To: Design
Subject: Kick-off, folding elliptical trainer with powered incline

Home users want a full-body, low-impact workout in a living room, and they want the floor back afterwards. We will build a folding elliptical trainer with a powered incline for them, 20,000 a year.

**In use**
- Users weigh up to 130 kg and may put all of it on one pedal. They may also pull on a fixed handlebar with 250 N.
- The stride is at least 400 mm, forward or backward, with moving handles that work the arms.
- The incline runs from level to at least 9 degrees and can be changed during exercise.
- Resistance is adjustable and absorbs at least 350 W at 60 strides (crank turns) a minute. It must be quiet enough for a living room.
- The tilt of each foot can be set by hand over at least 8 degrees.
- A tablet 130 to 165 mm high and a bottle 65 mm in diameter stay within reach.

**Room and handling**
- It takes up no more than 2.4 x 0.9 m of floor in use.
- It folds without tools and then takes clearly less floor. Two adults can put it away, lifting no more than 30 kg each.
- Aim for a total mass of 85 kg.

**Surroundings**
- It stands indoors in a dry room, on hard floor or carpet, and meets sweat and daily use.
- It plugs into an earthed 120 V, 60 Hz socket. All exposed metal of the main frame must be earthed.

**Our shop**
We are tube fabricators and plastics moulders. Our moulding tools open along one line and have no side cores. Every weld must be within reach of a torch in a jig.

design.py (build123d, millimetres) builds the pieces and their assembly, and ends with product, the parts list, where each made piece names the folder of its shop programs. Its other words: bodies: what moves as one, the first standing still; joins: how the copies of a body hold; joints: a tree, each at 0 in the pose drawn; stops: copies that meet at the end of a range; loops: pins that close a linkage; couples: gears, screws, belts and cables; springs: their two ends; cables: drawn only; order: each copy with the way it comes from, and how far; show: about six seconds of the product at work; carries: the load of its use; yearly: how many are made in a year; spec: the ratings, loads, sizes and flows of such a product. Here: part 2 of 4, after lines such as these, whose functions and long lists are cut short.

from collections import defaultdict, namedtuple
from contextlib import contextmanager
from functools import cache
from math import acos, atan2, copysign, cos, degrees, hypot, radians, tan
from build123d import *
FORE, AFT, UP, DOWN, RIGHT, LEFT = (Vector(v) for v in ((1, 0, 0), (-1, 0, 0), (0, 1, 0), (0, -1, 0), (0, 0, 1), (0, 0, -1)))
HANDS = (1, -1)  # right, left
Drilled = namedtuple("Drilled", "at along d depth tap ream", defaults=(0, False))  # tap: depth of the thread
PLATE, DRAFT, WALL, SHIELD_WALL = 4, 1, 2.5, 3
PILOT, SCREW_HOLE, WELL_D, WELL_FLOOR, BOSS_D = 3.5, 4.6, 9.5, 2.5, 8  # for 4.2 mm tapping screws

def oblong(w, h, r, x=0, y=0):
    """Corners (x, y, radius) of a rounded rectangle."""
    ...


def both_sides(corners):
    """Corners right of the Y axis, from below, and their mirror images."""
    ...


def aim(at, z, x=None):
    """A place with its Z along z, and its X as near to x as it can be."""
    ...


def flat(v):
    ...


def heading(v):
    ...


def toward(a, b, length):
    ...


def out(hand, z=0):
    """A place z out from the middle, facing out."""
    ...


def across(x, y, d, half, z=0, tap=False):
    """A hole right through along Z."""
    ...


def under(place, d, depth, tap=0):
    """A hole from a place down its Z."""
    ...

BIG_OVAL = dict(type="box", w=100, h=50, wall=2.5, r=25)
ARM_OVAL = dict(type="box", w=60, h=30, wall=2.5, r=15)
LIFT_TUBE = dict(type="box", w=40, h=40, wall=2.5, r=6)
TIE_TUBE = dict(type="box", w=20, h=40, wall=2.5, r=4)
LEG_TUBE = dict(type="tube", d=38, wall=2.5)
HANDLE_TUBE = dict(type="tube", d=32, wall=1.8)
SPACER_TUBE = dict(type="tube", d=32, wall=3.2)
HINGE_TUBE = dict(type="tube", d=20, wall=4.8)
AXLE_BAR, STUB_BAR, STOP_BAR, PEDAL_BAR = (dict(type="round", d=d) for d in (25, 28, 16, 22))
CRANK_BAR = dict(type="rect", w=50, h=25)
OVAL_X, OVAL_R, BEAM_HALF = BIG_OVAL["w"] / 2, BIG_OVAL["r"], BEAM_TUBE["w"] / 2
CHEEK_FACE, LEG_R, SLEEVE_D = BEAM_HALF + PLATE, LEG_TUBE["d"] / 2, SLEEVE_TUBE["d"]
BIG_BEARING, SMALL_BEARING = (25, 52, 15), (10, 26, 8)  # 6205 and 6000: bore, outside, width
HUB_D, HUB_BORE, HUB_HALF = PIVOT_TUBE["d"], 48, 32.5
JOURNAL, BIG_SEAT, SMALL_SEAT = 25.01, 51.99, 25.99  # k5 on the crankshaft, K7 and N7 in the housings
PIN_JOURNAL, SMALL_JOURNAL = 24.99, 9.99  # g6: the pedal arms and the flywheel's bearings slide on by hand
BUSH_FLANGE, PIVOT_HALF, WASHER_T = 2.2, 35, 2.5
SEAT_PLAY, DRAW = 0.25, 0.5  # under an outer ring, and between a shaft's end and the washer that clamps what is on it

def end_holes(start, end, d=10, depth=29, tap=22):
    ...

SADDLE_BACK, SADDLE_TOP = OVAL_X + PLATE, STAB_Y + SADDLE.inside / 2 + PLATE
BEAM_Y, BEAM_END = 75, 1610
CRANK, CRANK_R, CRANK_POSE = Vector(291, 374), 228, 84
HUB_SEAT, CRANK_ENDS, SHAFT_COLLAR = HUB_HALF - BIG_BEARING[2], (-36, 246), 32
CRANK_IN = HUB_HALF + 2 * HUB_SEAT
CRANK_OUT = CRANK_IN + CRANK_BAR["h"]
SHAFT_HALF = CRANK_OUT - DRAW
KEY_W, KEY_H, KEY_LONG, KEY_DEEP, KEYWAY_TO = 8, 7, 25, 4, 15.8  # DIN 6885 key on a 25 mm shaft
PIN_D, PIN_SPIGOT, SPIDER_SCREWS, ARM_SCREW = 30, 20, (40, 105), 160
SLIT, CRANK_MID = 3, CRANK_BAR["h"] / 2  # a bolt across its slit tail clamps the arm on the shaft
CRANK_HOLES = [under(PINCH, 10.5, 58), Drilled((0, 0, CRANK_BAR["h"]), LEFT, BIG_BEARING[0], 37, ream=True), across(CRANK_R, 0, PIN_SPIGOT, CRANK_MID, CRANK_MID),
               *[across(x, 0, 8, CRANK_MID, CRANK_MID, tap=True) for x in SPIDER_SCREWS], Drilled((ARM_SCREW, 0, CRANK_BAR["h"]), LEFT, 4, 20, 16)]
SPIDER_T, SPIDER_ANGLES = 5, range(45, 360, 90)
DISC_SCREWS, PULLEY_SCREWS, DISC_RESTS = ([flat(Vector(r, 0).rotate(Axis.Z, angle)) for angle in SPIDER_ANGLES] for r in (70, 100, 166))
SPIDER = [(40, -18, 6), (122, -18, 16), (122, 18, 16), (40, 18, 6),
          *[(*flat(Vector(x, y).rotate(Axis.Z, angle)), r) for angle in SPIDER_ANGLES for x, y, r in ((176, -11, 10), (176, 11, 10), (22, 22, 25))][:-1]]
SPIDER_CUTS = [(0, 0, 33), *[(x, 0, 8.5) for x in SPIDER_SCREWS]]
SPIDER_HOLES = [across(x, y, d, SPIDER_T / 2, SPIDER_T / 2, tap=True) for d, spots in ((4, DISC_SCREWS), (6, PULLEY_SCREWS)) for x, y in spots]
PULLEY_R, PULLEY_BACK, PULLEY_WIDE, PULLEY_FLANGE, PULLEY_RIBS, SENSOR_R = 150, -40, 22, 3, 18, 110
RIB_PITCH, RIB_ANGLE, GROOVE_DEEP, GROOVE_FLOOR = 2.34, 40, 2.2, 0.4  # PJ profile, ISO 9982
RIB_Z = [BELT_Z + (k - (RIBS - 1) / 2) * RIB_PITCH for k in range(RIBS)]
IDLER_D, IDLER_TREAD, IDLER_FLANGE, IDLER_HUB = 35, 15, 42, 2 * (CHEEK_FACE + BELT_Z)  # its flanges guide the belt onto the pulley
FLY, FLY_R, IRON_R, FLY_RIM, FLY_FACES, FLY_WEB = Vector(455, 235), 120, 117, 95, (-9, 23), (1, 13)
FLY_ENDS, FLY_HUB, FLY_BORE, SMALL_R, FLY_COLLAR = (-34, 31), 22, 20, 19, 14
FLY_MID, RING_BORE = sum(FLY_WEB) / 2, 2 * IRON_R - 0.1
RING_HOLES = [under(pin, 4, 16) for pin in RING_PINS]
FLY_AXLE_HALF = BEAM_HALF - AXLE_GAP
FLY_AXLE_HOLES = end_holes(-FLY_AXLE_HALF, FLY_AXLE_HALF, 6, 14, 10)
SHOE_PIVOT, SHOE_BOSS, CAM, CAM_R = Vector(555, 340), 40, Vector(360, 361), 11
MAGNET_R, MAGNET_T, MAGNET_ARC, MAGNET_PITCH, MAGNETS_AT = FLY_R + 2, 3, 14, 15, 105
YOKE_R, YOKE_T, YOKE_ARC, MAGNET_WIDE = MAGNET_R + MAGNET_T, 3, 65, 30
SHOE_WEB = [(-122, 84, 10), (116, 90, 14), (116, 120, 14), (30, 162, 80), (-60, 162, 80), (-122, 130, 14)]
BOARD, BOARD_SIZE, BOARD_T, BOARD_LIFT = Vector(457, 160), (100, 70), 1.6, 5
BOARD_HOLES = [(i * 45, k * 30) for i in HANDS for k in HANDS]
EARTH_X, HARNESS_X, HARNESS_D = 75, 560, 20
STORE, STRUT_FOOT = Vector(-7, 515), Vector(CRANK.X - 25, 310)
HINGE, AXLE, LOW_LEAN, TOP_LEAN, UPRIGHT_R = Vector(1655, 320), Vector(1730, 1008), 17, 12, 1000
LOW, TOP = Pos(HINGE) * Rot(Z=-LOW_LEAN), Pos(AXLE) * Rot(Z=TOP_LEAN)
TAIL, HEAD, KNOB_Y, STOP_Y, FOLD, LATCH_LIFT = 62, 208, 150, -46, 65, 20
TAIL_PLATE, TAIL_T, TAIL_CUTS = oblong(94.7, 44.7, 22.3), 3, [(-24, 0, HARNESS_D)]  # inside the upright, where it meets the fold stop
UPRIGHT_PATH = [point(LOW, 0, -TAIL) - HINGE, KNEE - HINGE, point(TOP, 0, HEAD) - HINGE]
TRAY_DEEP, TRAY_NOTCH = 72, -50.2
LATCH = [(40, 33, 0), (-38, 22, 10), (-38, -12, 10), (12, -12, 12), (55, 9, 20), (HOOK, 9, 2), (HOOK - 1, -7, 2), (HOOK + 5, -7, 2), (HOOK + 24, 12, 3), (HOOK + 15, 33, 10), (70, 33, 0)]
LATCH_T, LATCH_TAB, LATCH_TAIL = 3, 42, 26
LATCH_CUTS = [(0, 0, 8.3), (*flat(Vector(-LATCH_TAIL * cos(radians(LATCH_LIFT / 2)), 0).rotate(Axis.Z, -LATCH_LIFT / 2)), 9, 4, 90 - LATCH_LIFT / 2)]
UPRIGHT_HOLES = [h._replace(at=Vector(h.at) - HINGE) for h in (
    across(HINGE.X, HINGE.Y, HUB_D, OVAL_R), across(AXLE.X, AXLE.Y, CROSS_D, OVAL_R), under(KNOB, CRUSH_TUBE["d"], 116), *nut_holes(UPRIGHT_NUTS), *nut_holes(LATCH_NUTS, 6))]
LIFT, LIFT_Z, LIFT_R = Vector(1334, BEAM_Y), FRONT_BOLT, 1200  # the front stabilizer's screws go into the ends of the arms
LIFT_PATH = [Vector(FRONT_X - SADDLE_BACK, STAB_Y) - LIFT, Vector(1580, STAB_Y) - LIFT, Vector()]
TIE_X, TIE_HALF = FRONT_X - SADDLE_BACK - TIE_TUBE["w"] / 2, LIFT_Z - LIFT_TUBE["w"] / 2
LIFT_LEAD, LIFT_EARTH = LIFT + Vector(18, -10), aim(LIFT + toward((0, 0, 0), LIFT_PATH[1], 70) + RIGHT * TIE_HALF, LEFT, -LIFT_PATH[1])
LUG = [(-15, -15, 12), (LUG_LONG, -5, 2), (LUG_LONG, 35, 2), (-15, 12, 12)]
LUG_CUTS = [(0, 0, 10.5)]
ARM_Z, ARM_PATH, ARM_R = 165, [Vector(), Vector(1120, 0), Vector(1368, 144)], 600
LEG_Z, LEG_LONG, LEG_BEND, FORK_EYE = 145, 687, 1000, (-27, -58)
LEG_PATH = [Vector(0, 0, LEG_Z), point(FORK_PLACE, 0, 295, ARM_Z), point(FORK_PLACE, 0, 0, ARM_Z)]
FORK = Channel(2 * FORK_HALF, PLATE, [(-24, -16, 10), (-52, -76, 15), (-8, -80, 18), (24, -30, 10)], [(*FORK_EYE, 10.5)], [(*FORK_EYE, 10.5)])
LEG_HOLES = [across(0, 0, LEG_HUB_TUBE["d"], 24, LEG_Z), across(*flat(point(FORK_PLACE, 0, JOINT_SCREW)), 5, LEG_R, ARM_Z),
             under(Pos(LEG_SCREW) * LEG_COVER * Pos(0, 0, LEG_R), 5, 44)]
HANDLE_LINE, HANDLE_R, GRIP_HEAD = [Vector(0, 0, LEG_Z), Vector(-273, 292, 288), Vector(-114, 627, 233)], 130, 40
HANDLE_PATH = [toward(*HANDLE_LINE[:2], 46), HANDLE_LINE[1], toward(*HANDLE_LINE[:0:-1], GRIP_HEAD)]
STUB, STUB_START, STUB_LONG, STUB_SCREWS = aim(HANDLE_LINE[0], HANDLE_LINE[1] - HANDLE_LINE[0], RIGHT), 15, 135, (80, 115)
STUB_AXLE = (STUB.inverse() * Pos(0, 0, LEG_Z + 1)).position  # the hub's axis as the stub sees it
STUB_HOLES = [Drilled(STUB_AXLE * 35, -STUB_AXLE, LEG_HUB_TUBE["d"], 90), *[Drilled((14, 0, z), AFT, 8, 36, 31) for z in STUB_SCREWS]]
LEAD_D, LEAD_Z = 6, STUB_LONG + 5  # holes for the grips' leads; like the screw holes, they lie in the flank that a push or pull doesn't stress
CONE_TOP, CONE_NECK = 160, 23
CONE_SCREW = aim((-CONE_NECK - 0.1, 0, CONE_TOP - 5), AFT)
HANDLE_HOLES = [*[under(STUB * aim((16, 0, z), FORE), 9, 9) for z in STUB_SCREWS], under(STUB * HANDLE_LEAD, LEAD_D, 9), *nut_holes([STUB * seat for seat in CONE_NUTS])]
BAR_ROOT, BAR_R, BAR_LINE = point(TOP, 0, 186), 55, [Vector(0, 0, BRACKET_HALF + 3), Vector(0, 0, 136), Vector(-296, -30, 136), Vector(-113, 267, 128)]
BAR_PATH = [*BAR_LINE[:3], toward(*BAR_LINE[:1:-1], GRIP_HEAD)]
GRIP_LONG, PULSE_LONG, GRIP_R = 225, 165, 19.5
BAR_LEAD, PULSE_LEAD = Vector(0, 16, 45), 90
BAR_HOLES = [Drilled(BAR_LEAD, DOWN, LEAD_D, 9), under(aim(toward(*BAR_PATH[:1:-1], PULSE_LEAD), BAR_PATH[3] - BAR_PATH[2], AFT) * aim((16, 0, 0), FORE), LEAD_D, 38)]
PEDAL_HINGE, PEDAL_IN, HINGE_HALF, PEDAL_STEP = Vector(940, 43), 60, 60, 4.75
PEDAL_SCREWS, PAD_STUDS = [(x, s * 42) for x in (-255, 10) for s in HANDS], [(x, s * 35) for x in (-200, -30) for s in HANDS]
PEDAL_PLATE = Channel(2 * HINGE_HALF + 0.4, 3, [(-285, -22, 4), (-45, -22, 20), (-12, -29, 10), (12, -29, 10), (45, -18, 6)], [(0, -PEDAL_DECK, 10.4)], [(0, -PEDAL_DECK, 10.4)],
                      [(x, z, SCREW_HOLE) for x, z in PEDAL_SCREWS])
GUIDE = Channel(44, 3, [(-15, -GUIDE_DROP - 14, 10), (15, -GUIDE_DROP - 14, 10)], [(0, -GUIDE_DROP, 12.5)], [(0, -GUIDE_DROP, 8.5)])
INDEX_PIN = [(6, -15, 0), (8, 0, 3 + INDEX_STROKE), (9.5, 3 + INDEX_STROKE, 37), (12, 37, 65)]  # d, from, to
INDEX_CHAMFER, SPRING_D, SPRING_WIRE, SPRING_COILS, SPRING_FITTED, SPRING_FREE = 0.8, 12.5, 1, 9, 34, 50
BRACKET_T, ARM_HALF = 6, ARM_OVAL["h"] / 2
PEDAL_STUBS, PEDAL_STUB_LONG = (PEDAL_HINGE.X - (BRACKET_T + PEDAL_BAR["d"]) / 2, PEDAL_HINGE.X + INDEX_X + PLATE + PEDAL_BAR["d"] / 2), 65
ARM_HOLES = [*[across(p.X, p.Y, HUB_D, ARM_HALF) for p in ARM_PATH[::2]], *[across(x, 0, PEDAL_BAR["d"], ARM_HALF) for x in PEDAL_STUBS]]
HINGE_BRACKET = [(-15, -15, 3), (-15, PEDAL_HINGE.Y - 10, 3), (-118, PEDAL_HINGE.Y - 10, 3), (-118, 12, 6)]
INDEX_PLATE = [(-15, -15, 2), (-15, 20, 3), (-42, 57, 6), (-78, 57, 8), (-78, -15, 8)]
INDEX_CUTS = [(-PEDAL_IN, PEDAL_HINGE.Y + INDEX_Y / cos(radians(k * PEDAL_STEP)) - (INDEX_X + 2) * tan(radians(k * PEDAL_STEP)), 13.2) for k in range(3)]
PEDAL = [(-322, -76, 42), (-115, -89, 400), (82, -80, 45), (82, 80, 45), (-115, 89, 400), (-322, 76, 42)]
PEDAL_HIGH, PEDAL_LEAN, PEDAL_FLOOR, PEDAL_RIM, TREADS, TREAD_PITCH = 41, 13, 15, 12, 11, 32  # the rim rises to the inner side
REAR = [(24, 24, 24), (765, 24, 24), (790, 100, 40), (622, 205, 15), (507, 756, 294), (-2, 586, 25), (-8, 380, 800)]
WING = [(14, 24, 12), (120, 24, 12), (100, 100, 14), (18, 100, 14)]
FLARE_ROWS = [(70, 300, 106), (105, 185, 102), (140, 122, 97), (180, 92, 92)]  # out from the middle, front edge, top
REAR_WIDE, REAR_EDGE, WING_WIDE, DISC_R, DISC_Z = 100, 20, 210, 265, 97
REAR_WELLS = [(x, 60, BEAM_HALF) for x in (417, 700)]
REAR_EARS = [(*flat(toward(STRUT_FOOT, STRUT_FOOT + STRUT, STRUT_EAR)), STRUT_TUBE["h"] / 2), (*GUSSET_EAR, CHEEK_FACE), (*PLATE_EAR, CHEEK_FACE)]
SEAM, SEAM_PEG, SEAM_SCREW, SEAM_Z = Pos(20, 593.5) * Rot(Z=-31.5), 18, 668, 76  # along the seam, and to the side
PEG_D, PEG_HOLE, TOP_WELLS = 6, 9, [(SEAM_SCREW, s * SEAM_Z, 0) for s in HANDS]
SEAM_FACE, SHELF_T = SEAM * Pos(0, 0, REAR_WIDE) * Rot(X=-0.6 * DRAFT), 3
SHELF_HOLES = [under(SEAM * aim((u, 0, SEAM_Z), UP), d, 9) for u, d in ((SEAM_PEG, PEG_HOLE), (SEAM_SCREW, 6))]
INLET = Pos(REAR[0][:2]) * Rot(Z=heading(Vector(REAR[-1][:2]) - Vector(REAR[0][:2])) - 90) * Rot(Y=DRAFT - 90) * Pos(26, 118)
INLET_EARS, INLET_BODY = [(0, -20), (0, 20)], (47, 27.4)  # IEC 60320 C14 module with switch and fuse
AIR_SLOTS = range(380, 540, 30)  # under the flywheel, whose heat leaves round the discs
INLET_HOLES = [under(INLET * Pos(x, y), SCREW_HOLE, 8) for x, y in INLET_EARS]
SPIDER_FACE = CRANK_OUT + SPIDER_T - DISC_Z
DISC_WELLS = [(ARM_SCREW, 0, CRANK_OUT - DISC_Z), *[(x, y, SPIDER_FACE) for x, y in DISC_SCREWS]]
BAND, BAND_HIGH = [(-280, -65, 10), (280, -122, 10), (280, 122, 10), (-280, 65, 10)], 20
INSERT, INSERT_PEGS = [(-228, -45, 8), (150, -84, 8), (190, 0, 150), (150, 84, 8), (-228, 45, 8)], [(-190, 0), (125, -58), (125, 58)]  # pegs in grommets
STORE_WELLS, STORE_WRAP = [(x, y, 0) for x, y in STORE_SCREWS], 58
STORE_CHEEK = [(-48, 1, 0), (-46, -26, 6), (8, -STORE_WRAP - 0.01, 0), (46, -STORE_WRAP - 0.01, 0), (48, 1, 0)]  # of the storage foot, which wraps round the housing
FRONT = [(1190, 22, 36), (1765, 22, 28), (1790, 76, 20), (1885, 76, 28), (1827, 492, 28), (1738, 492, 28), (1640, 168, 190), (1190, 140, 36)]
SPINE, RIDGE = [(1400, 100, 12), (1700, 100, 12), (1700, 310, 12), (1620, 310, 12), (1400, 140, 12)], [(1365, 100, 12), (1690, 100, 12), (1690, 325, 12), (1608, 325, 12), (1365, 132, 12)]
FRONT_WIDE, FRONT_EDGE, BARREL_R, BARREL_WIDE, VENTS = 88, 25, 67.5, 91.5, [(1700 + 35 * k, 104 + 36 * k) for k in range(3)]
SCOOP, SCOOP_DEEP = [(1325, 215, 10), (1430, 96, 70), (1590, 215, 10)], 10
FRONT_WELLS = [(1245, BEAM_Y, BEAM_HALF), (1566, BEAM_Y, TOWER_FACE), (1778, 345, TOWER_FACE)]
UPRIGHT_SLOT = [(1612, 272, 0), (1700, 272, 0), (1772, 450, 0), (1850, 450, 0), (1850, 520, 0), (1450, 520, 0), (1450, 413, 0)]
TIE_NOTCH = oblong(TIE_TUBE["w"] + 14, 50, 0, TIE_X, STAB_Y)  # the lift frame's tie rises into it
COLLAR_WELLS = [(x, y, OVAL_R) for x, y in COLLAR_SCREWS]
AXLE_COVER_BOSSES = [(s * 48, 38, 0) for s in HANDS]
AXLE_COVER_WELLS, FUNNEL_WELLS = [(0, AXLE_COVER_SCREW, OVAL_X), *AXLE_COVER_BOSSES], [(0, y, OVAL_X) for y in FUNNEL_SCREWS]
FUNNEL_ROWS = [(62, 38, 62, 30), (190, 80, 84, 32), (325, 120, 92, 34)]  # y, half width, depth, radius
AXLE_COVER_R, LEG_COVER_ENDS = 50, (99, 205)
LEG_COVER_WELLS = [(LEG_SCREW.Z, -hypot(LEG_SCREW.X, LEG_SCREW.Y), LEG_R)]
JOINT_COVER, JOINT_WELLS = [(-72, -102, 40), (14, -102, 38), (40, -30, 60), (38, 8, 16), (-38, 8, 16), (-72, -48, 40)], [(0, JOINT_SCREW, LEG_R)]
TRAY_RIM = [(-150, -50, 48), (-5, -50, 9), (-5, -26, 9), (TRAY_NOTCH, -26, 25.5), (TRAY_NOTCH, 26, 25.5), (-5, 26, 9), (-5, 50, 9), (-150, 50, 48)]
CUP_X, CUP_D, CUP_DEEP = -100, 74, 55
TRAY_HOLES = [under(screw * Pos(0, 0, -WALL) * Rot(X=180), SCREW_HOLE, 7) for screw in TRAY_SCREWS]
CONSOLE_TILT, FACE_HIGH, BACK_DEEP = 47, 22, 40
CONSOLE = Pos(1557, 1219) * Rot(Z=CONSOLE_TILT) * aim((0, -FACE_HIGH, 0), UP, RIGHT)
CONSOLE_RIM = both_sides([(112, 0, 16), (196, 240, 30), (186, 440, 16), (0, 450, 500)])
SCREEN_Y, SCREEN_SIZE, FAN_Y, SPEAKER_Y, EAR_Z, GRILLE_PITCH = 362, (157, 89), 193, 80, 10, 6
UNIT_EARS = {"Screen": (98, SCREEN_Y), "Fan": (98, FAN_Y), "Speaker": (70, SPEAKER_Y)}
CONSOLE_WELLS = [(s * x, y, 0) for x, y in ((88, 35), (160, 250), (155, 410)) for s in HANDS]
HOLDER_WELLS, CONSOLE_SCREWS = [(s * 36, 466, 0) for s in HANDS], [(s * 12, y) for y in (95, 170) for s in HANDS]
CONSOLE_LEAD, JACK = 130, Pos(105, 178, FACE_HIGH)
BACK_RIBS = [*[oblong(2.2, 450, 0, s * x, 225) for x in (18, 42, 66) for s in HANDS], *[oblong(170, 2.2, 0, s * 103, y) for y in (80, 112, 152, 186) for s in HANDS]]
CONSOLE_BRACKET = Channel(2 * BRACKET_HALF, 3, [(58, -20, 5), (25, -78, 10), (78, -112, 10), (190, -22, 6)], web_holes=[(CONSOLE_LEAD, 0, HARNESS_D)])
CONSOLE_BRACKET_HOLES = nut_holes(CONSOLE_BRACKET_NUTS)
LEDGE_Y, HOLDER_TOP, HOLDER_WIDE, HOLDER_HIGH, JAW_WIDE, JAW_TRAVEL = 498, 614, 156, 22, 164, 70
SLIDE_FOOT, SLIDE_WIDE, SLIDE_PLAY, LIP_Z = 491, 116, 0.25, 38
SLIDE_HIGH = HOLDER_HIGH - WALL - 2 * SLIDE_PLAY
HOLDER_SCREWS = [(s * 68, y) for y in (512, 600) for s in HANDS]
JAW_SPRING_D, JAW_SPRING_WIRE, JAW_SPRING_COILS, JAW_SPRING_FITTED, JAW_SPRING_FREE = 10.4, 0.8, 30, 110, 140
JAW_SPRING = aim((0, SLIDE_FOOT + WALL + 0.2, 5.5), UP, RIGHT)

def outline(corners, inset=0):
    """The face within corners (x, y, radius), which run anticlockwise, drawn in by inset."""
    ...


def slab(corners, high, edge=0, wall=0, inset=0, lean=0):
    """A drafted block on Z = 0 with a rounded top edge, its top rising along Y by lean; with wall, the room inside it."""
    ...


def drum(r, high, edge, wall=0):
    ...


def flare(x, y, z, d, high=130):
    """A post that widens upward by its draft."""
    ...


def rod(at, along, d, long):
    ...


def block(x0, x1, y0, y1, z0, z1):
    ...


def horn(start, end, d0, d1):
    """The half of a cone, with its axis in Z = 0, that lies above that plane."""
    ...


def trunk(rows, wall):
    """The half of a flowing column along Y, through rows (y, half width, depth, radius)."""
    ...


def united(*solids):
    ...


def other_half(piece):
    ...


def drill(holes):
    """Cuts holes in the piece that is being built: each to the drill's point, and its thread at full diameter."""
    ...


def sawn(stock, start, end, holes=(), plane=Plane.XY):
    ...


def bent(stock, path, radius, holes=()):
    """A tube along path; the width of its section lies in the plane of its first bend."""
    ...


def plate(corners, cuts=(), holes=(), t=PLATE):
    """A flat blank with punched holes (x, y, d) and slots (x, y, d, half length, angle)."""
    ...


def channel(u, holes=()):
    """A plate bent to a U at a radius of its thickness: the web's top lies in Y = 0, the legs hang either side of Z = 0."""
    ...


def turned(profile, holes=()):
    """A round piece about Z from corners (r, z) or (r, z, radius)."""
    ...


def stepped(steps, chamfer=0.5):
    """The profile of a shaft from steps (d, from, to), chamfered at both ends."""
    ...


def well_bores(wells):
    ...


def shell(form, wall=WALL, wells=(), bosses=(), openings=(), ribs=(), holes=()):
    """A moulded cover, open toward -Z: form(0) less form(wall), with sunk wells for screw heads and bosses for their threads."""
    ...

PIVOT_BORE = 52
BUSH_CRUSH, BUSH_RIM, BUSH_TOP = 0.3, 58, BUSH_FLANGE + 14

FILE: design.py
def make_bushing():  # pressed in as moulded, on a crush rib at each spoke, and shut in by its flange between the tube and a washer, plate or shoulder
    bore, seat = BIG_BEARING[0] / 2 + 0.15, PIVOT_BORE / 2 + 0.04
    with BuildPart() as bush:
        add(turned([(bore, 0), (BUSH_RIM / 2, 0), (BUSH_RIM / 2, BUSH_FLANGE), (seat, BUSH_FLANGE), (seat - 0.13, BUSH_TOP - 1), (seat - 0.6, BUSH_TOP),
                    (seat - 2.2, BUSH_TOP), (seat - 2.4, BUSH_FLANGE), (bore + 2.6, BUSH_FLANGE), (bore + 2.4, BUSH_TOP), (bore + 0.15, BUSH_TOP)]))
        with PolarLocations((bore + seat) / 2, 8):
            add(slab(oblong(12, 2.2, 0), BUSH_TOP - 1))
        with PolarLocations(PIVOT_BORE / 2 + BUSH_CRUSH - 1, 8):
            add(Solid.make_cone(1, 0.87, 12, Plane((0, 0, BUSH_FLANGE))))
    return bush.part

HUB_CAP = [(14.5, 0.5), (16.6, 0.5), (16.8, 8), (26.3, 8, 1.5), (26.5, 1), (29, 1), (28.8, 10.5, 3), (9.5, 10.5), (9.6, 8), (13.9, 8), (14, WASHER_T), (14.5, WASHER_T)]


def make_hub_cap():  # it is stretched over the rim of the axle washer
    return turned(HUB_CAP)


LIFT_ARM_HOLES = [across(0, 0, HUB_D, 20)]


def make_lift_arm():
    return bent(LIFT_TUBE, LIFT_PATH, LIFT_R, LIFT_ARM_HOLES)


def make_lift_tie():
    return sawn(TIE_TUBE, -TIE_HALF, TIE_HALF)


def make_lug():
    return plate(LUG, LUG_CUTS)


# Drive
SHAFT_STEPS = [(JOURNAL, -SHAFT_HALF, -HUB_SEAT), (SHAFT_COLLAR, -HUB_SEAT, HUB_SEAT), (JOURNAL, HUB_SEAT, SHAFT_HALF)]
PIN_END = ARM_Z + HUB_HALF - CRANK_OUT
PIN_STEPS = [(PIN_SPIGOT, CRANK_IN - CRANK_OUT, 0), (PIN_D, 0, PIN_END - 2 * HUB_HALF), (PIN_JOURNAL, PIN_END - 2 * HUB_HALF, PIN_END - DRAW)]
PIN_HOLES = end_holes(0, PIN_END - DRAW)[:1]
FLY_SEATS = (FLY_ENDS[0] + SMALL_BEARING[2], FLY_ENDS[1] - SMALL_BEARING[2])
FLY_AXLE_STEPS = [(SMALL_JOURNAL, -FLY_AXLE_HALF, FLY_SEATS[0]), (FLY_COLLAR, *FLY_SEATS), (SMALL_JOURNAL, FLY_SEATS[1], FLY_AXLE_HALF)]


def make_crankshaft():
    with BuildPart() as shaft:
        add(turned(stepped(SHAFT_STEPS), end_holes(-SHAFT_HALF, SHAFT_HALF)))
        with BuildSketch(Plane.ZX.offset(JOURNAL / 2 - KEY_DEEP)):
            with Locations((SHAFT_HALF, 0), (-SHAFT_HALF, 0)):
                SlotCenterToCenter(2 * (SHAFT_HALF - CRANK_IN), KEY_W)
        extrude(amount=KEY_H, mode=Mode.SUBTRACT)
    return shaft.part


def make_crank_spacer():  # behind each crank arm, and between the bearings on each crank pin
    return sawn(SPACER_TUBE, 0, 2 * HUB_SEAT)


def make_crank_arm():
    with BuildPart() as arm:
        add(sawn(CRANK_BAR, *CRANK_ENDS, CRANK_HOLES, Plane.YZ.shift_origin((0, 0, CRANK_MID))))
        add([block(-KEY_W / 2, KEY_W / 2, 0, KEYWAY_TO, 0, CRANK_BAR["h"]), block(CRANK_ENDS[0], 0, -SLIT / 2, SLIT / 2, 0, CRANK_BAR["h"])], mode=Mode.SUBTRACT)
    return arm.part


def make_spider():
    return plate(SPIDER, SPIDER_CUTS, SPIDER_HOLES, SPIDER_T)


def make_crank_pin():
    return turned(stepped(PIN_STEPS), PIN_HOLES)


PULLEY_FOOT, PULLEY_HUB, PULLEY_FLOOR = -CRANK_OUT - PULLEY_BACK, 1 - CRANK_IN - PULLEY_BACK, 4


def pulley_bores():
    return [flare(x, y, PULLEY_FOOT + PULLEY_FLOOR, 13) for x, y in PULLEY_SCREWS]


def make_pulley():
    bore = SPACER_TUBE["d"] / 2 + 0.15
    with BuildPart() as pulley:
        add(turned([(bore + 0.3, PULLEY_HUB), (bore + 2.8, PULLEY_HUB), (bore + 3.3, 0), (PULLEY_R + PULLEY_FLANGE, 0), (PULLEY_R + PULLEY_FLANGE, 2.5), (PULLEY_R, 3),
                    (PULLEY_R - 0.15, PULLEY_WIDE), (PULLEY_R - 3, PULLEY_WIDE), (PULLEY_R - 3.3, 3, 1.5), (bore, 3), (bore, 0)]))
        with PolarLocations(82, 12, SPIDER_ANGLES[0]):
            add(other_half(slab(oblong(128, 2.4, 0), PULLEY_RIBS)))
        add([turned([(r - 0.9, -PULLEY_RIBS), (r + 0.9, -PULLEY_RIBS), (r + 1.2, 0), (r - 1.2, 0)]) for r in (50, hypot(*PULLEY_SCREWS[0]))])
        add([flare(x, y, PULLEY_FOOT, 19, -PULLEY_FOOT) for x, y in PULLEY_SCREWS])
        add([*pulley_bores(), *[rod((x, y, PULLEY_FOOT), RIGHT, 6.4, 5) for x, y in PULLEY_SCREWS]], mode=Mode.SUBTRACT)
        with Locations((0, SENSOR_R, 3), (0, -SENSOR_R, 3)):
            add(drum(7.2, 5, 0.5))
            add(rod((0, 0, 0), RIGHT, 10.1, 5), mode=Mode.SUBTRACT)
    return pulley.part


def vees(r, deep):
    """Corners (r, z) of the belt's ribs, or of their grooves, which reach deep below r."""
    flank = tan(radians(RIB_ANGLE / 2))
    return [(r - down, z + side * (GROOVE_FLOOR / 2 + (GROOVE_DEEP - down) * flank)) for z in RIB_Z for down, side in ((0, -1), (deep, -1), (deep, 1), (0, 1))]


def make_flywheel():
    (low, high), (back, front), seat, floors = FLY_ENDS, FLY_FACES, SMALL_SEAT / 2, (FLY_SEATS[0] + SEAT_PLAY, FLY_SEATS[1] - SEAT_PLAY)
    return turned([(SMALL_R, low), *vees(SMALL_R, GROOVE_DEEP), (SMALL_R, back), (FLY_HUB, back), (FLY_HUB + 1, FLY_WEB[0], 4), (FLY_RIM - 1, FLY_WEB[0], 4), (FLY_RIM, back),
                   (IRON_R, back), (IRON_R, front), (FLY_RIM, front), (FLY_RIM - 1, FLY_WEB[1], 4), (FLY_HUB + 1, FLY_WEB[1], 4), (FLY_HUB - 0.8, high),
                   (seat, high), (seat, floors[1]), (FLY_BORE / 2, floors[1]), (FLY_BORE / 2, floors[0]), (seat, floors[0]), (seat, low)], RING_HOLES)

def make_brake_ring():  # the eddy currents flow in it, and the iron under it closes the field
    return sawn(dict(type="tube", d=2 * FLY_R, wall=FLY_R - RING_BORE / 2), *FLY_FACES, RING_HOLES)


def make_flywheel_axle():
    return turned(stepped(FLY_AXLE_STEPS), FLY_AXLE_HOLES)


SHOE_END = BEAM_HALF - FLY_MID - 0.2
SHOE_HOLES = [Drilled(SHOE_PIVOT - FLY + RIGHT * SHOE_END, LEFT, 8.1, SHOE_BOSS + 6, ream=True)]

def make_brake_shoe(holes=SHOE_HOLES):
    """About the flywheel's middle: a web, the band whose hooked ends hold the yoke, the boss of its pivot and a slot for the cam's pin."""
    back, half, pin = YOKE_R + YOKE_T, FLY_FACES[1] - FLY_MID, CAM + DOWN * CAM_R - FLY
    wedge = [(0, 0, 1), *[(*flat(Vector(200, 0).rotate(Axis.Z, MAGNETS_AT + side * (YOKE_ARC / 2 + 1.7))), 1) for side in (-1, 1)]]
    with BuildPart() as shoe:
        add(plate(SHOE_WEB, [(0, 0, 2 * back), (pin.X, pin.Y, 6.3, CAM_R + 1, 0)], t=1.5))
        add(turned([(back, 0), (back + 3.2, 0), (back + 3, half), (back + 0.2, half)]) & slab(wedge, half))
        for side in HANDS:
            add(Rot(Z=MAGNETS_AT + side * YOKE_ARC / 2) * slab(oblong(2.2, 8, 0, YOKE_R - 1.3, side * -0.7), half))
            add(Rot(Z=MAGNETS_AT + side * YOKE_ARC / 2) * slab(oblong(7.4, 2.8, 0, YOKE_R + 1.3, side * 1.9), half))
        mirror(about=Plane.XY)
        for side, long in ((1, SHOE_END), (-1, SHOE_BOSS - 0.4 - SHOE_END)):
            with Locations(Pos(SHOE_PIVOT - FLY) * out(side)):
                add(drum(7, long, 0.5))
                add(flare(0, 0, 0, 7), mode=Mode.SUBTRACT)
        drill(holes)
    return shoe.part


def make_brake_yoke():  # the back iron of the magnets, which hold themselves on it
    return sector(YOKE_R, YOKE_T, -MAGNET_WIDE / 2, MAGNET_WIDE / 2, YOKE_ARC)


def make_control_board():
    with BuildPart() as board:
        add(plate(oblong(*BOARD_SIZE, 2), [(x, y, 3.2) for x, y in BOARD_HOLES], t=BOARD_T))
    return board.part


# Upright
def make_upright():
    return bent(BIG_OVAL, UPRIGHT_PATH, UPRIGHT_R, UPRIGHT_HOLES)


def make_tail_plate():
    return plate(TAIL_PLATE, TAIL_CUTS, t=TAIL_T)


def make_console_bracket():
    return channel(CONSOLE_BRACKET, CONSOLE_BRACKET_HOLES)


def make_right_handlebar():
    return bent(HANDLE_TUBE, BAR_PATH, BAR_R, BAR_HOLES)


def make_left_handlebar():
    return other_half(make_right_handlebar())


def make_latch():
    (x0, y, _), (x1, _, _), t = LATCH[0], LATCH[-1], LATCH_T
    with BuildPart() as latch:
        add(plate(LATCH, LATCH_CUTS, t=t))
        with BuildSketch(Plane.YZ.offset(x0)):
            add(outline([(y - t, 0, 0), (y + 2 * t, 0, 2 * t), (y + 2 * t, LATCH_TAB, 0), (y + t, LATCH_TAB, 0), (y + t, t, t), (y - t, t, 0)]))
        extrude(amount=x1 - x0)
    return latch.part


# Stride linkage and pedals
def make_pedal_arm():
    return bent(ARM_OVAL, ARM_PATH, ARM_R, ARM_HOLES)


def make_right_leg():
    return bent(LEG_TUBE, LEG_PATH, LEG_BEND, LEG_HOLES)


def make_left_leg():
    return other_half(make_right_leg())


def make_fork():
    return channel(FORK)


def make_handle_stub():
    return sawn(STUB_BAR, STUB_START, STUB_LONG, STUB_HOLES)


def make_right_handle_arm():
    return bent(HANDLE_TUBE, HANDLE_PATH, HANDLE_R, HANDLE_HOLES)


def make_left_handle_arm():
    return other_half(make_right_handle_arm())


GRIP_FACE = aim((0, 0, GRIP_HEAD), FORE + RIGHT, FORE)


def grip_core(long):
    """The room of the tube; the grip with thumb keys also has a hole for their lead."""
    room = rod((0, 0, -long - 40), RIGHT, HANDLE_TUBE["d"] - 0.8, long + 120).split(Plane(GRIP_FACE).offset(-6), Keep.BOTTOM)
    return united(room, rod((0, 0, 0), RIGHT, LEAD_D, 60)) if long == GRIP_LONG else room


def pulse_leads():
    return [rod((s * HANDLE_TUBE["d"] / 2.2, 0, -PULSE_LEAD), FORE * s, 4, 40) for s in HANDS]


def grip(long, leads=()):
    with BuildPart() as sleeve:
        add(turned([(0, -long), (GRIP_R, -long, 2.5), (GRIP_R, -10, 200), (GRIP_R + 3, GRIP_HEAD - 10, 100), (GRIP_R + 1, GRIP_HEAD + 17, 9), (0, GRIP_HEAD + 17)]))
        split(bisect_by=Plane(GRIP_FACE), keep=Keep.BOTTOM)
        add([grip_core(long), *leads], mode=Mode.SUBTRACT)
    return sleeve.part


def make_grip():
    return grip(GRIP_LONG)


def make_pulse_grip():
    return grip(PULSE_LONG, pulse_leads())


def make_pedal_stub():
    return sawn(PEDAL_BAR, 0, PEDAL_STUB_LONG)


def make_hinge_bracket():
    return plate(HINGE_BRACKET, t=BRACKET_T)


def make_index_plate():
    return plate(INDEX_PLATE, INDEX_CUTS)


def make_hinge_tube():
    return sawn(HINGE_TUBE, -HINGE_HALF, HINGE_HALF)


def make_pedal_plate():
    return channel(PEDAL_PLATE)


def make_pin_guide():
    return channel(GUIDE)


def make_index_pin():
    return turned(stepped(INDEX_PIN, INDEX_CHAMFER))


def make_index_spring():
    return sawn(dict(type="tube", d=SPRING_D, wall=SPRING_WIRE), 0, SPRING_FITTED)


def pedal_handle_form(wall):  # it lies close under the pedal, which keeps it from turning on its pin
    return slab(oblong(104, 24, 11, y=44), 65, 7, wall)


def make_pedal_handle():
    with BuildPart() as handle:
        add([slab(both_sides([(13, -13, 10), (30, 38, 2)]), 3), pedal_handle_form(0), *[slab(oblong(2.4, 40, 0, s * 10.5, 13.5), 14) for s in HANDS]])
        add([pedal_handle_form(WALL), rod((0, 0, 0), RIGHT, 6.2, 5)], mode=Mode.SUBTRACT)
    return handle.part


@cache
def pedal_form(wall):
    hollow = other_half(slab(PEDAL, 25 + PEDAL_HIGH - PEDAL_FLOOR, 4, -wall, PEDAL_RIM))
    return slab(PEDAL, PEDAL_HIGH, 5, wall, lean=PEDAL_LEAN) - Pos(0, 0, PEDAL_HIGH + 25) * hollow


def make_right_pedal():
    under = PEDAL_FLOOR - 1
    ribs = [Pos(0, 0, under) * other_half(slab(r, under)) for r in [*[oblong(2.2, 140, 0, x) for x in range(-230, 40, 45)], *[oblong(340, 2.2, 0, -115, y) for y in (-57, 0, 57)]]]
    return shell(pedal_form, 3, bosses=[(*p, 0) for p in PEDAL_SCREWS], ribs=ribs, openings=[rod((*p, 0), RIGHT, 8, 20) for p in PAD_STUDS])


def make_left_pedal():
    return make_right_pedal().mirror(Plane.XZ)


def make_pedal_pad():
    with BuildPart() as pad:
        add(slab(PEDAL, 3, inset=PEDAL_RIM + 5))
        for k in range(TREADS):
            step = k - (TREADS - 1) / 2
            add(slab(oblong(21, 136 - step ** 2 * 0.8 - 12 * (abs(step) == 5), 7, -120 + step * TREAD_PITCH), 7.5, 2.5))
        with Locations(*PAD_STUDS):
            add(turned([(0, -7), (3.5, -7), (4.7, -3.1), (4, -3.1), (4, 0), (0, 0)]))
    return pad.part


# Rear housing
@cache
def rear_form(wall):
    rows = [Pos(0, 0, z - wall) * outline([(50, 26 + z / 30, 6), (x, 26 + z / 30, 10), (x - 10, top, 10), (50, top, 6)], wall) for z, x, top in FLARE_ROWS]
    return united(slab(REAR, REAR_WIDE, REAR_EDGE, wall), slab(WING, WING_WIDE, 6, wall), Solid.make_loft([row.outer_wire() for row in rows]))


def disc_opening():
    return rod(CRANK + LEFT * 150, RIGHT, 2 * DISC_R + 6, 300)


def shield_pins():
    """The wells, and the disc's opening, which leaves the ears standing behind the disc."""
    return [flare(CRANK.X, CRANK.Y, DISC_Z - 3, 2 * DISC_R + 6), *well_bores(REAR_WELLS + REAR_EARS)]


def side_shield(holes, openings=()):
    shelves = [SEAM * Pos(u, 0, REAR_WIDE) * other_half(slab(oblong(22, 2 * SHELF_T + 0.7, 0), REAR_WIDE - SEAM_Z + 10)) for u in (SEAM_PEG, SEAM_SCREW)]
    stays = [Pos(x, y, REAR_WIDE) * Rot(Z=heading(Vector(x, y) - CRANK) + s * 35) * other_half(slab(oblong(24, 3.2, 0, 16), 50)) for x, y, _ in REAR_EARS for s in HANDS]
    return shell(rear_form, SHIELD_WALL, REAR_WELLS + REAR_EARS, ribs=shelves + stays, holes=holes, openings=[
        shield_pins()[0], SEAM_FACE * block(-50, 900, 0, 400, -110, 20), slab(oblong(2 * SADDLE_BACK + 14, 2 * SADDLE_TOP + 12, 0), 220),
        slab(oblong(80, 2 * BEAM_HALF + 4, 0, 775, BEAM_Y), BEAM_HALF + 2), slab(oblong(40, 88, 0, STORE.X, STORE.Y), 56),
        *[slab(oblong(8, 16, 0, x, REAR[0][1]), 76) for x in AIR_SLOTS], *openings])


def make_right_shield(holes=SHELF_HOLES + INLET_HOLES):
    return side_shield(holes, [INLET * Pos(-31, 0) * Rot(Y=90) * slab(oblong(20, INLET_BODY[1] + 2.4, 0), INLET_BODY[0] + 8)])


def make_left_shield(holes=SHELF_HOLES):
    return other_half(side_shield(holes))


@cache
def top_form(wall):
    """Z up from the seam, X along it; its sides lean in by their draft."""
    with BuildPart() as hood:
        add(Rot(X=90 - 0.7) * SEAM.inverse() * slab(REAR, REAR_WIDE, REAR_EDGE, wall))
        split(bisect_by=Plane.XY)
        split(bisect_by=Plane.XZ)
        mirror(about=Plane.XZ)
    return hood.part


def peg(long):
    """A hollow peg that stands on Z = 0."""
    return flare(0, 0, 0, PEG_D, long) - Solid.make_cone(1.6, 1.4, long - 0.5)


def make_top_shield():
    with BuildPart() as hood:
        add(shell(top_form, SHIELD_WALL, TOP_WELLS, openings=[Rot(X=90) * SEAM.inverse() * disc_opening()]))
        within = top_form(SHIELD_WALL / 2).fuse(block(10, 30, -90, 90, -9, 0))
        add([Pos(SEAM_PEG, s * SEAM_Z, -8) * peg(36) & within for s in HANDS])
    return hood.part


@cache
def storage_foot_form(wall):
    cap = Pos(0, 0, -STORE_WRAP) * slab(oblong(2 * REAR_WIDE + 10, 126, 12), STORE_WRAP + 16, 6, wall)
    return united(cap, *[slab(oblong(2 * REAR_WIDE + 4, 17, 7, y=y), 36, 5, wall) for y in (-46, -15, 15, 46)])


def make_storage_foot():
    cheeks = Solid.extrude(Plane.YZ.offset(-120) * outline(STORE_CHEEK), FORE * 240)
    return shell(storage_foot_form, 3, STORE_WELLS, openings=[block(-110, 110, -70, 70, -70, 0) - cheeks])


@cache
def disc_form(wall):
    dish = [(0, 0, 0), (DISC_R, 0, 0), (DISC_R - 0.5, 13, 8), (DISC_R - 28, 13, 5), (DISC_R - 38, 5, 5), (0, 5, 0)]
    wider = [(-9, -9, 0), (DISC_R + 0.35, -9, 0), *dish[2:-1], (-9, 5, 0)]
    ring = Solid.revolve(Plane.XZ * (outline(wider, wall) & outline(oblong(600, 40, 0, 300, 20))).face(), 360, Axis.Z)
    return united(ring, slab(BAND, BAND_HIGH, 6, wall) & drum(DISC_R - 9, 30, 1, wall), Pos(CRANK_R, 0) * drum(29, 33, 4, wall))


def make_disc():
    ribs = [Pos(0, 0, BAND_HIGH) * other_half(slab(oblong(2, 240, 0, x), 10)) for x in (-140, DISC_SCREWS[1][0], DISC_SCREWS[0][0])]
    ribs += [Pos(x, y, SPIDER_FACE + 3) * other_half(slab(oblong(12, 2, 0), 3)) for x, y in DISC_RESTS]  # they lie on the tips of the spider
    return shell(disc_form, SHIELD_WALL, DISC_WELLS, ribs=ribs, openings=[rod((CRANK_R, 0, 0), RIGHT, PIN_D + 1, 40), *[rod((*p, 0), RIGHT, PEG_HOLE, 30) for p in INSERT_PEGS]])


@cache
def insert_form(wall):
    return slab(INSERT, 7, 5, wall)


def make_disc_insert():
    with BuildPart() as insert:
        add(shell(insert_form))
        with Locations(*[(*p, -6) for p in INSERT_PEGS]):
            add(peg(11))
    return insert.part

# Front housing
@cache
def front_form(wall):
    with BuildPart() as tower:
        add([slab(FRONT, FRONT_WIDE, FRONT_EDGE, wall), slab(SPINE, 47, 8, wall), slab(RIDGE, 18, 8, wall), Pos(HINGE) * drum(BARREL_R, BARREL_WIDE, 9, wall)])
        add(Pos(HINGE.X, HINGE.Y, BARREL_WIDE + 6) * other_half(drum(46, 10, 2, -wall)), mode=Mode.SUBTRACT)
        add(Pos(0, 0, FRONT_WIDE + 5) * other_half(slab(SCOOP, SCOOP_DEEP + 5, 4, -wall)), mode=Mode.SUBTRACT)
        for x, y in VENTS:
            add(Pos(0, 0, FRONT_WIDE + 5) * other_half(slab(oblong(300, 22, 10, x + 150, y), 10, 2, -wall)), mode=Mode.SUBTRACT)
    return tower.part

def make_right_front_shield():
    return shell(front_form, SHIELD_WALL, FRONT_WELLS, openings=[
        slab(oblong(40, 2 * BEAM_HALF + 4, 0, FRONT[0][0], BEAM_Y), BEAM_HALF + 2), rod(LIFT, RIGHT, SLEEVE_D + 3, 100), rod(LIFT_LEAD, RIGHT, 6, 100), slab(UPRIGHT_SLOT, BEAM_HALF),
        Pos(HINGE) * drum(BARREL_R + 1.5, BEAM_HALF, 0.5), slab(oblong(165, 66, 0, 1712, 38), 72), slab(TIE_NOTCH, FRONT_WIDE + 2)])


def make_left_front_shield():
    return other_half(make_right_front_shield())


# Covers of the upright, the legs and their joints
@cache
def collar_form(wall):
    sleeve = trunk([(0, 59, 33, 30), (200, 59, 33, 30)], wall)
    return united(sleeve, drum(BARREL_R - 1.5, 33.5, 4, wall), horn((-40, KNOB_Y, 0), (-64, KNOB_Y, 0), 52 - 2 * wall, 40 - 2 * wall))


def make_right_upright_cover():
    return shell(collar_form, wells=COLLAR_WELLS, openings=[rod((0, 0, 0), RIGHT, HUB_D + 8, 40), block(32, 80, -80, 210, -1, 40), block(-80, 80, -80, -38, -1, 40)])


def make_left_upright_cover():
    return other_half(make_right_upright_cover())


def barrel(profile):
    """The upper half of a round body about X, from corners (x, r, radius)."""
    return Solid.revolve(outline(profile), 180, Axis.X)


@cache
def axle_cover_form(wall):
    end, r, low, high = LEG_COVER_ENDS[0] - 2, AXLE_COVER_R - wall, -108, 61
    cross = barrel(both_sides([(end + 1, 0, 0), (end + 1, r, 0), (66 - wall, r, 0), (63 - wall, r + 3, 0)]))
    return united(cross, trunk([(y, 33, 60, 29) for y in (low - 1, high + 1)], wall)) & slab(oblong(2 * end, high - low, 0, y=(low + high) / 2), 70)


def make_axle_cover_rear():
    return shell(axle_cover_form, bosses=AXLE_COVER_BOSSES)


def make_axle_cover_front():
    return other_half(shell(axle_cover_form, wells=AXLE_COVER_WELLS))


MAST = TOP * aim((0, 0, 0), AFT, RIGHT)  # X to the right, Y up the upright, Z rearward
CONSOLE_ROOM = MAST.inverse() * CONSOLE * block(-200, 200, -200, 400, -BACK_DEEP - 0.5, 300)


@cache
def funnel_form(wall):
    return trunk(FUNNEL_ROWS, wall)


def funnel(console):
    return shell(funnel_form, wells=FUNNEL_WELLS, openings=[console, rod((-150, (BAR_ROOT - AXLE).length, 0), FORE, 40, 300)])


def make_console_cover_rear():
    return funnel(CONSOLE_ROOM)


def make_console_cover_front():
    return other_half(funnel(other_half(CONSOLE_ROOM)))


@cache
def leg_cover_form(wall):
    (inner, outer), r, foot = LEG_COVER_ENDS, AXLE_COVER_R - wall, toward(*LEG_PATH[:2], 150)
    return united(barrel([(inner, 0, 0), (outer - wall, 0, 0), (outer - wall - 3, r, 16 - wall), (inner, r, 0)]),
                  horn((LEG_Z, 0, 0), (foot.Z, -hypot(foot.X, foot.Y), 0), 86 - 2 * wall, 46 - 2 * wall))


def make_right_leg_cover_rear():
    return shell(leg_cover_form, bosses=LEG_COVER_WELLS, openings=[slab(oblong(42, 60, 0, LEG_Z + 18, 40), 39)])


def make_right_leg_cover_front():
    return other_half(shell(leg_cover_form, wells=LEG_COVER_WELLS))


def make_left_leg_cover_rear():
    return make_right_leg_cover_rear().mirror(Plane.YZ)


def make_left_leg_cover_front():
    return make_right_leg_cover_front().mirror(Plane.YZ)


CONE_OUTSIDE, CONE_HOLES = [(38.5, 38), (36, 80, 150), (CONE_NECK + 0.2, CONE_TOP - 12, 20), (CONE_NECK, CONE_TOP, 1.5)], [under(CONE_SCREW, SCREW_HOLE, 12)]


def make_handle_cone(holes=CONE_HOLES):
    grip_r = HANDLE_TUBE["d"] / 2 + 0.1
    with BuildPart() as cone:
        add(turned([(36, 38), *CONE_OUTSIDE, (grip_r, CONE_TOP), (grip_r + 0.12, CONE_TOP - 10), (grip_r + 2, CONE_TOP - 10), (grip_r + 2.2, CONE_TOP - 2.5),
                    (CONE_NECK - 2.5, CONE_TOP - 2.5), (CONE_NECK - 2.3, CONE_TOP - 12, 20), (33.5, 80, 147.5)]))
        add([Pos(-19.2, y, CONE_TOP - 2) * other_half(slab(oblong(4, 1.6, 0), 7.5)) for y in (-3.5, 3.5)])
        drill(holes)
        add(rod(STUB_AXLE * -100, STUB_AXLE, 2 * AXLE_COVER_R + 0.04, 200), mode=Mode.SUBTRACT)
    return cone.part


@cache
def joint_form(wall):
    return united(slab(JOINT_COVER, 48.5, 14, wall), horn((0, -5, 0), (0, 48, 0), 76 - 2 * wall, 50 - 2 * wall))


def joint_cover(**screws):
    return shell(joint_form, openings=[slab([(-95, -115, 0), (2, -115, 0), (2, -80, 0), (-14, -60, 0), (-14, -3, 0), (-95, -3, 0)], 19)], **screws)


def make_joint_cover_right():
    return joint_cover(bosses=JOINT_WELLS)


def make_joint_cover_left():
    return other_half(joint_cover(wells=JOINT_WELLS))


@cache
def tray_housing_form(wall):
    return slab(TRAY_RIM, TRAY_DEEP, 6, wall)


def make_tray_housing(holes=TRAY_HOLES):
    return shell(tray_housing_form, bosses=[(CUP_X, 0, CUP_DEEP)], holes=holes)


def cup(wall):
    return Pos(CUP_X, 0, 20) * other_half(drum(CUP_D / 2, 20 + CUP_DEEP - WALL, 6, -wall))


@cache
def tray_form(wall):
    return slab(TRAY_RIM, 14, 5, wall, 0.6)


def make_tray():
    with BuildPart() as tray:
        add([shell(tray_form), cup(WALL) & block(-200, 0, -60, 60, -80, 13)])
        add([cup(0), rod((CUP_X, 0, -80), RIGHT, SCREW_HOLE, 40)], mode=Mode.SUBTRACT)
    return tray.part


# Console
@cache
def face_form(wall):
    return united(slab(CONSOLE_RIM, FACE_HIGH, 9, wall), slab(oblong(250, 284, 6, y=296), FACE_HIGH + 3, 1.5, wall), slab(oblong(172, 66, 8, y=FAN_Y + 2), FACE_HIGH + 8, 4, wall),
                  slab(both_sides([(98, 8, 10), (122, 152, 10)]), FACE_HIGH + 4, 6, wall, lean=13))


def face_seam():
    return Pos(0, 236, FACE_HIGH + 4) * other_half(slab(oblong(246, 2, 0), 1.8))


def make_console_face():
    fan = [block(x - 1.6, x + 1.6, FAN_Y - 22, FAN_Y + 26, 20, 40) for x in range(-72, 73, GRILLE_PITCH)]
    speaker = [block(x - 1.6, x + 1.6, 22, 132, 15, 70) for x in range(-54, 55, GRILLE_PITCH)]
    return shell(face_form, SHIELD_WALL, bosses=CONSOLE_WELLS + [(s * x, y, EAR_Z) for x, y in UNIT_EARS.values() for s in HANDS],
                 openings=[Pos(0, SCREEN_Y, 15) * slab(oblong(*SCREEN_SIZE, 2), 20), JACK * rod((0, 0, -5), RIGHT, 6.3, 20), fan + speaker, face_seam()])


@cache
def back_form(wall):
    return united(slab(CONSOLE_RIM, BACK_DEEP, 14, wall), slab(oblong(100, 70, 8, y=445), 20, 6, wall))


def make_console_back():
    vents = [block(x - 1.6, x + 1.6, 270, 330, 30, 50) for x in range(-72, 73, 2 * GRILLE_PITCH)]
    holes = [rod((0, CONSOLE_LEAD, 30), RIGHT, HARNESS_D + 6, 20), *[rod((*p, 30), RIGHT, SCREW_HOLE, 20) for p in CONSOLE_SCREWS]]
    ribs = [Pos(0, 0, BACK_DEEP) * other_half(slab(rib, 22.5)) for rib in BACK_RIBS]
    return other_half(shell(back_form, SHIELD_WALL, CONSOLE_WELLS, HOLDER_WELLS, [vents, holes], ribs))


@cache
def holder_form(wall):
    panel = (LEDGE_Y - 11 + HOLDER_TOP) / 2
    return united(slab(oblong(100, 50, 8, y=478), 14, 4, wall), slab(oblong(HOLDER_WIDE, 2 * (HOLDER_TOP - panel), 7, y=panel), HOLDER_HIGH, 5, wall),
                  slab(oblong(JAW_WIDE, 16, 7, y=LEDGE_Y - 8), 48, 5, wall))


def lip_windows(y, way):
    """The room of the steel that forms the underside of a jaw's two lips."""
    return [slab(oblong(40, 6.4, 0, s * 32, y + way * 1.8), LIP_Z) for s in HANDS]


def lips(y, way):
    return [Pos(0, 0, LIP_Z) * slab(oblong(38.4, 6.6, 0, s * 32, y + way * 0.9), WALL) for s in HANDS]


def hanging(high, foot, *outlines):
    """Ribs that hang from a ceiling down to foot."""
    return [Pos(0, 0, high) * other_half(slab(corners, high - foot)) for corners in outlines]


def holder_border():
    return Pos(0, (LEDGE_Y + HOLDER_TOP) / 2, HOLDER_HIGH + 1) * other_half(slab(oblong(HOLDER_WIDE - 26, 100, 3), 1.6))


def make_tablet_holder():
    guides = hanging(HOLDER_HIGH - 1, 0, *[oblong(2.2, 120, 0, s * (SLIDE_WIDE / 2 + 1.1), LEDGE_Y + 58) for s in HANDS])
    neck = hanging(13, 0, oblong(98, 2, 0, 0, LEDGE_Y - 14.6), *[oblong(2, 30, 0, x, 469) for x in (-20, 0, 20)])
    mouth = slab(oblong(SLIDE_WIDE + 0.8, 16, 0, 0, HOLDER_TOP), HOLDER_HIGH - WALL)
    with BuildPart() as holder:
        add(shell(holder_form, wells=HOLDER_WELLS, bosses=[(*p, 0) for p in HOLDER_SCREWS], ribs=guides + neck, openings=[mouth, holder_border(), *lip_windows(LEDGE_Y, 1)]))
        add(lips(LEDGE_Y, 1))
    return holder.part


@cache
def jaw_form(wall):
    return united(slab(oblong(SLIDE_WIDE, 130, 4, y=SLIDE_FOOT + 65), SLIDE_HIGH, 3.5, wall), slab(oblong(JAW_WIDE, 14, 6, y=HOLDER_TOP + 7), 46, 5, wall))


def make_tablet_jaw():
    cage = [rib for x, foot in ((-6.9, 0), (0, 11.2), (6.9, 0)) for rib in hanging(SLIDE_HIGH - 1, foot, oblong(2, 120, 0, x, SLIDE_FOOT + 61))]  # round the spring
    with BuildPart() as jaw:
        add(shell(jaw_form, ribs=cage, openings=lip_windows(HOLDER_TOP, -1)))
        add(lips(HOLDER_TOP, -1))
    return jaw.part


def make_holder_back():  # it carries the spring's upper seat and the jaw's stops
    seat, stop = JAW_SPRING.position.Y + JAW_SPRING_FITTED, SLIDE_FOOT + WALL + JAW_TRAVEL
    with BuildPart() as back:
        add(other_half(slab(oblong(HOLDER_WIDE, 131, 7, y=HOLDER_TOP - 65.5), SHIELD_WALL, 1.5)))
        add([slab(oblong(9, 3, 0, 0, seat + 1.5), 10.5), *[slab(oblong(16, 3, 0, s * 32, stop + 1.5), 8) for s in HANDS]])
        add([rod((*p, 0), LEFT, SCREW_HOLE, SHIELD_WALL) for p in HOLDER_SCREWS], mode=Mode.SUBTRACT)
    return back.part


def make_jaw_spring():
    return sawn(dict(type="tube", d=JAW_SPRING_D, wall=JAW_SPRING_WIRE), 0, JAW_SPRING_FITTED)


# Bought parts
def button_screw(d, long):
    with BuildPart() as screw:
        add(turned([(0, -long), (d / 2 - 0.6, -long), (d / 2, 0.6 - long), (d / 2, 0), (0.875 * d, 0), (0.875 * d, 0.1 * d), (0.72 * d, 0.33 * d), (0.35 * d, 0.55 * d), (0, 0.55 * d)]))
        with BuildSketch(Plane.XY.offset(0.2 * d)):
            RegularPolygon(0.3 * d, 6, major_radius=False)
        extrude(amount=d, mode=Mode.SUBTRACT)
    return screw.part


def socket_screw(d, long, head, high, flats):
    with BuildPart() as screw:
        add(turned(stepped([(d, -long, 0), (head, 0, high)] if high else [(d, -long, 0)])))
        with BuildSketch(Plane.XY.offset(high)):
            RegularPolygon(flats / 2, 6, major_radius=False)
        extrude(amount=-d / 2, mode=Mode.SUBTRACT)
    return screw.part


def pan_screw(d, long, head, high, tip):
    with BuildPart() as screw:
        add(turned([(0, -long), (d / 2 - tip / 2, -long), (d / 2, tip - long), (d / 2, 0), (head / 2, 0), (head / 2, high / 2), (0.31 * head, high), (0, high)]))
        with Locations((0, 0, high), Pos(0, 0, high) * Rot(Z=90)):
            Box(head / 2, 0.8, high, mode=Mode.SUBTRACT)
    return screw.part


def nut(d, flats, high, crown=None):
    with BuildPart() as piece:
        with BuildSketch():
            RegularPolygon(flats / 2, 6, major_radius=False)
            Circle(d / 2, mode=Mode.SUBTRACT)
        extrude(amount=high)
        if crown:
            add(turned(crown))
    return piece.part


def hex_bolt(d, long):
    return nut(d, 1.6 * d, 0.64 * d, [(0, -long), (d / 2, -long), (d / 2, 0), (0.7 * d, 0), (0.7 * d, 0.64 * d), (0, 0.64 * d)])


def lock_nut(d, flats, high, top):
    return nut(d, flats, high, [(d / 2, high), (0.47 * flats, high), (0.4 * flats, top), (d / 2, top)])


def ring(bore, outside, high):
    return sawn(dict(type="tube", d=outside, wall=(outside - bore) / 2), *sorted((0, high)))


def bearing_ring(size, outer):
    bore, outside, wide = size
    race = bore + 0.32 * (outside - bore)
    return ring(race + 0.5, outside, wide) if outer else ring(bore, race, wide)


def make_idler_wheel():
    half = IDLER_TREAD / 2
    return turned([(r, IDLER_HUB / 2 + s * z) for s in (-1, 1) for r, z in [(9.25, half + 1.5), (IDLER_FLANGE / 2, half + 1.5), (IDLER_FLANGE / 2, half + 0.5), (IDLER_D / 2, half)][::-s]])


def shoulder_screw(long):
    return turned(stepped([(6, -11, 0), (8, 0, long), (13, long, long + 5.5)]))


def make_knob():
    with BuildPart() as knob:
        add(turned([(0, -122), (5, -122), (5, 0), (10, 0), (12, 22), (20, 26, 3), (20, 72, 6), (0, 72)]))
        with Locations((0, 0, 50)), PolarLocations(22, 8):
            Cylinder(5, 60, mode=Mode.SUBTRACT)
    return knob.part
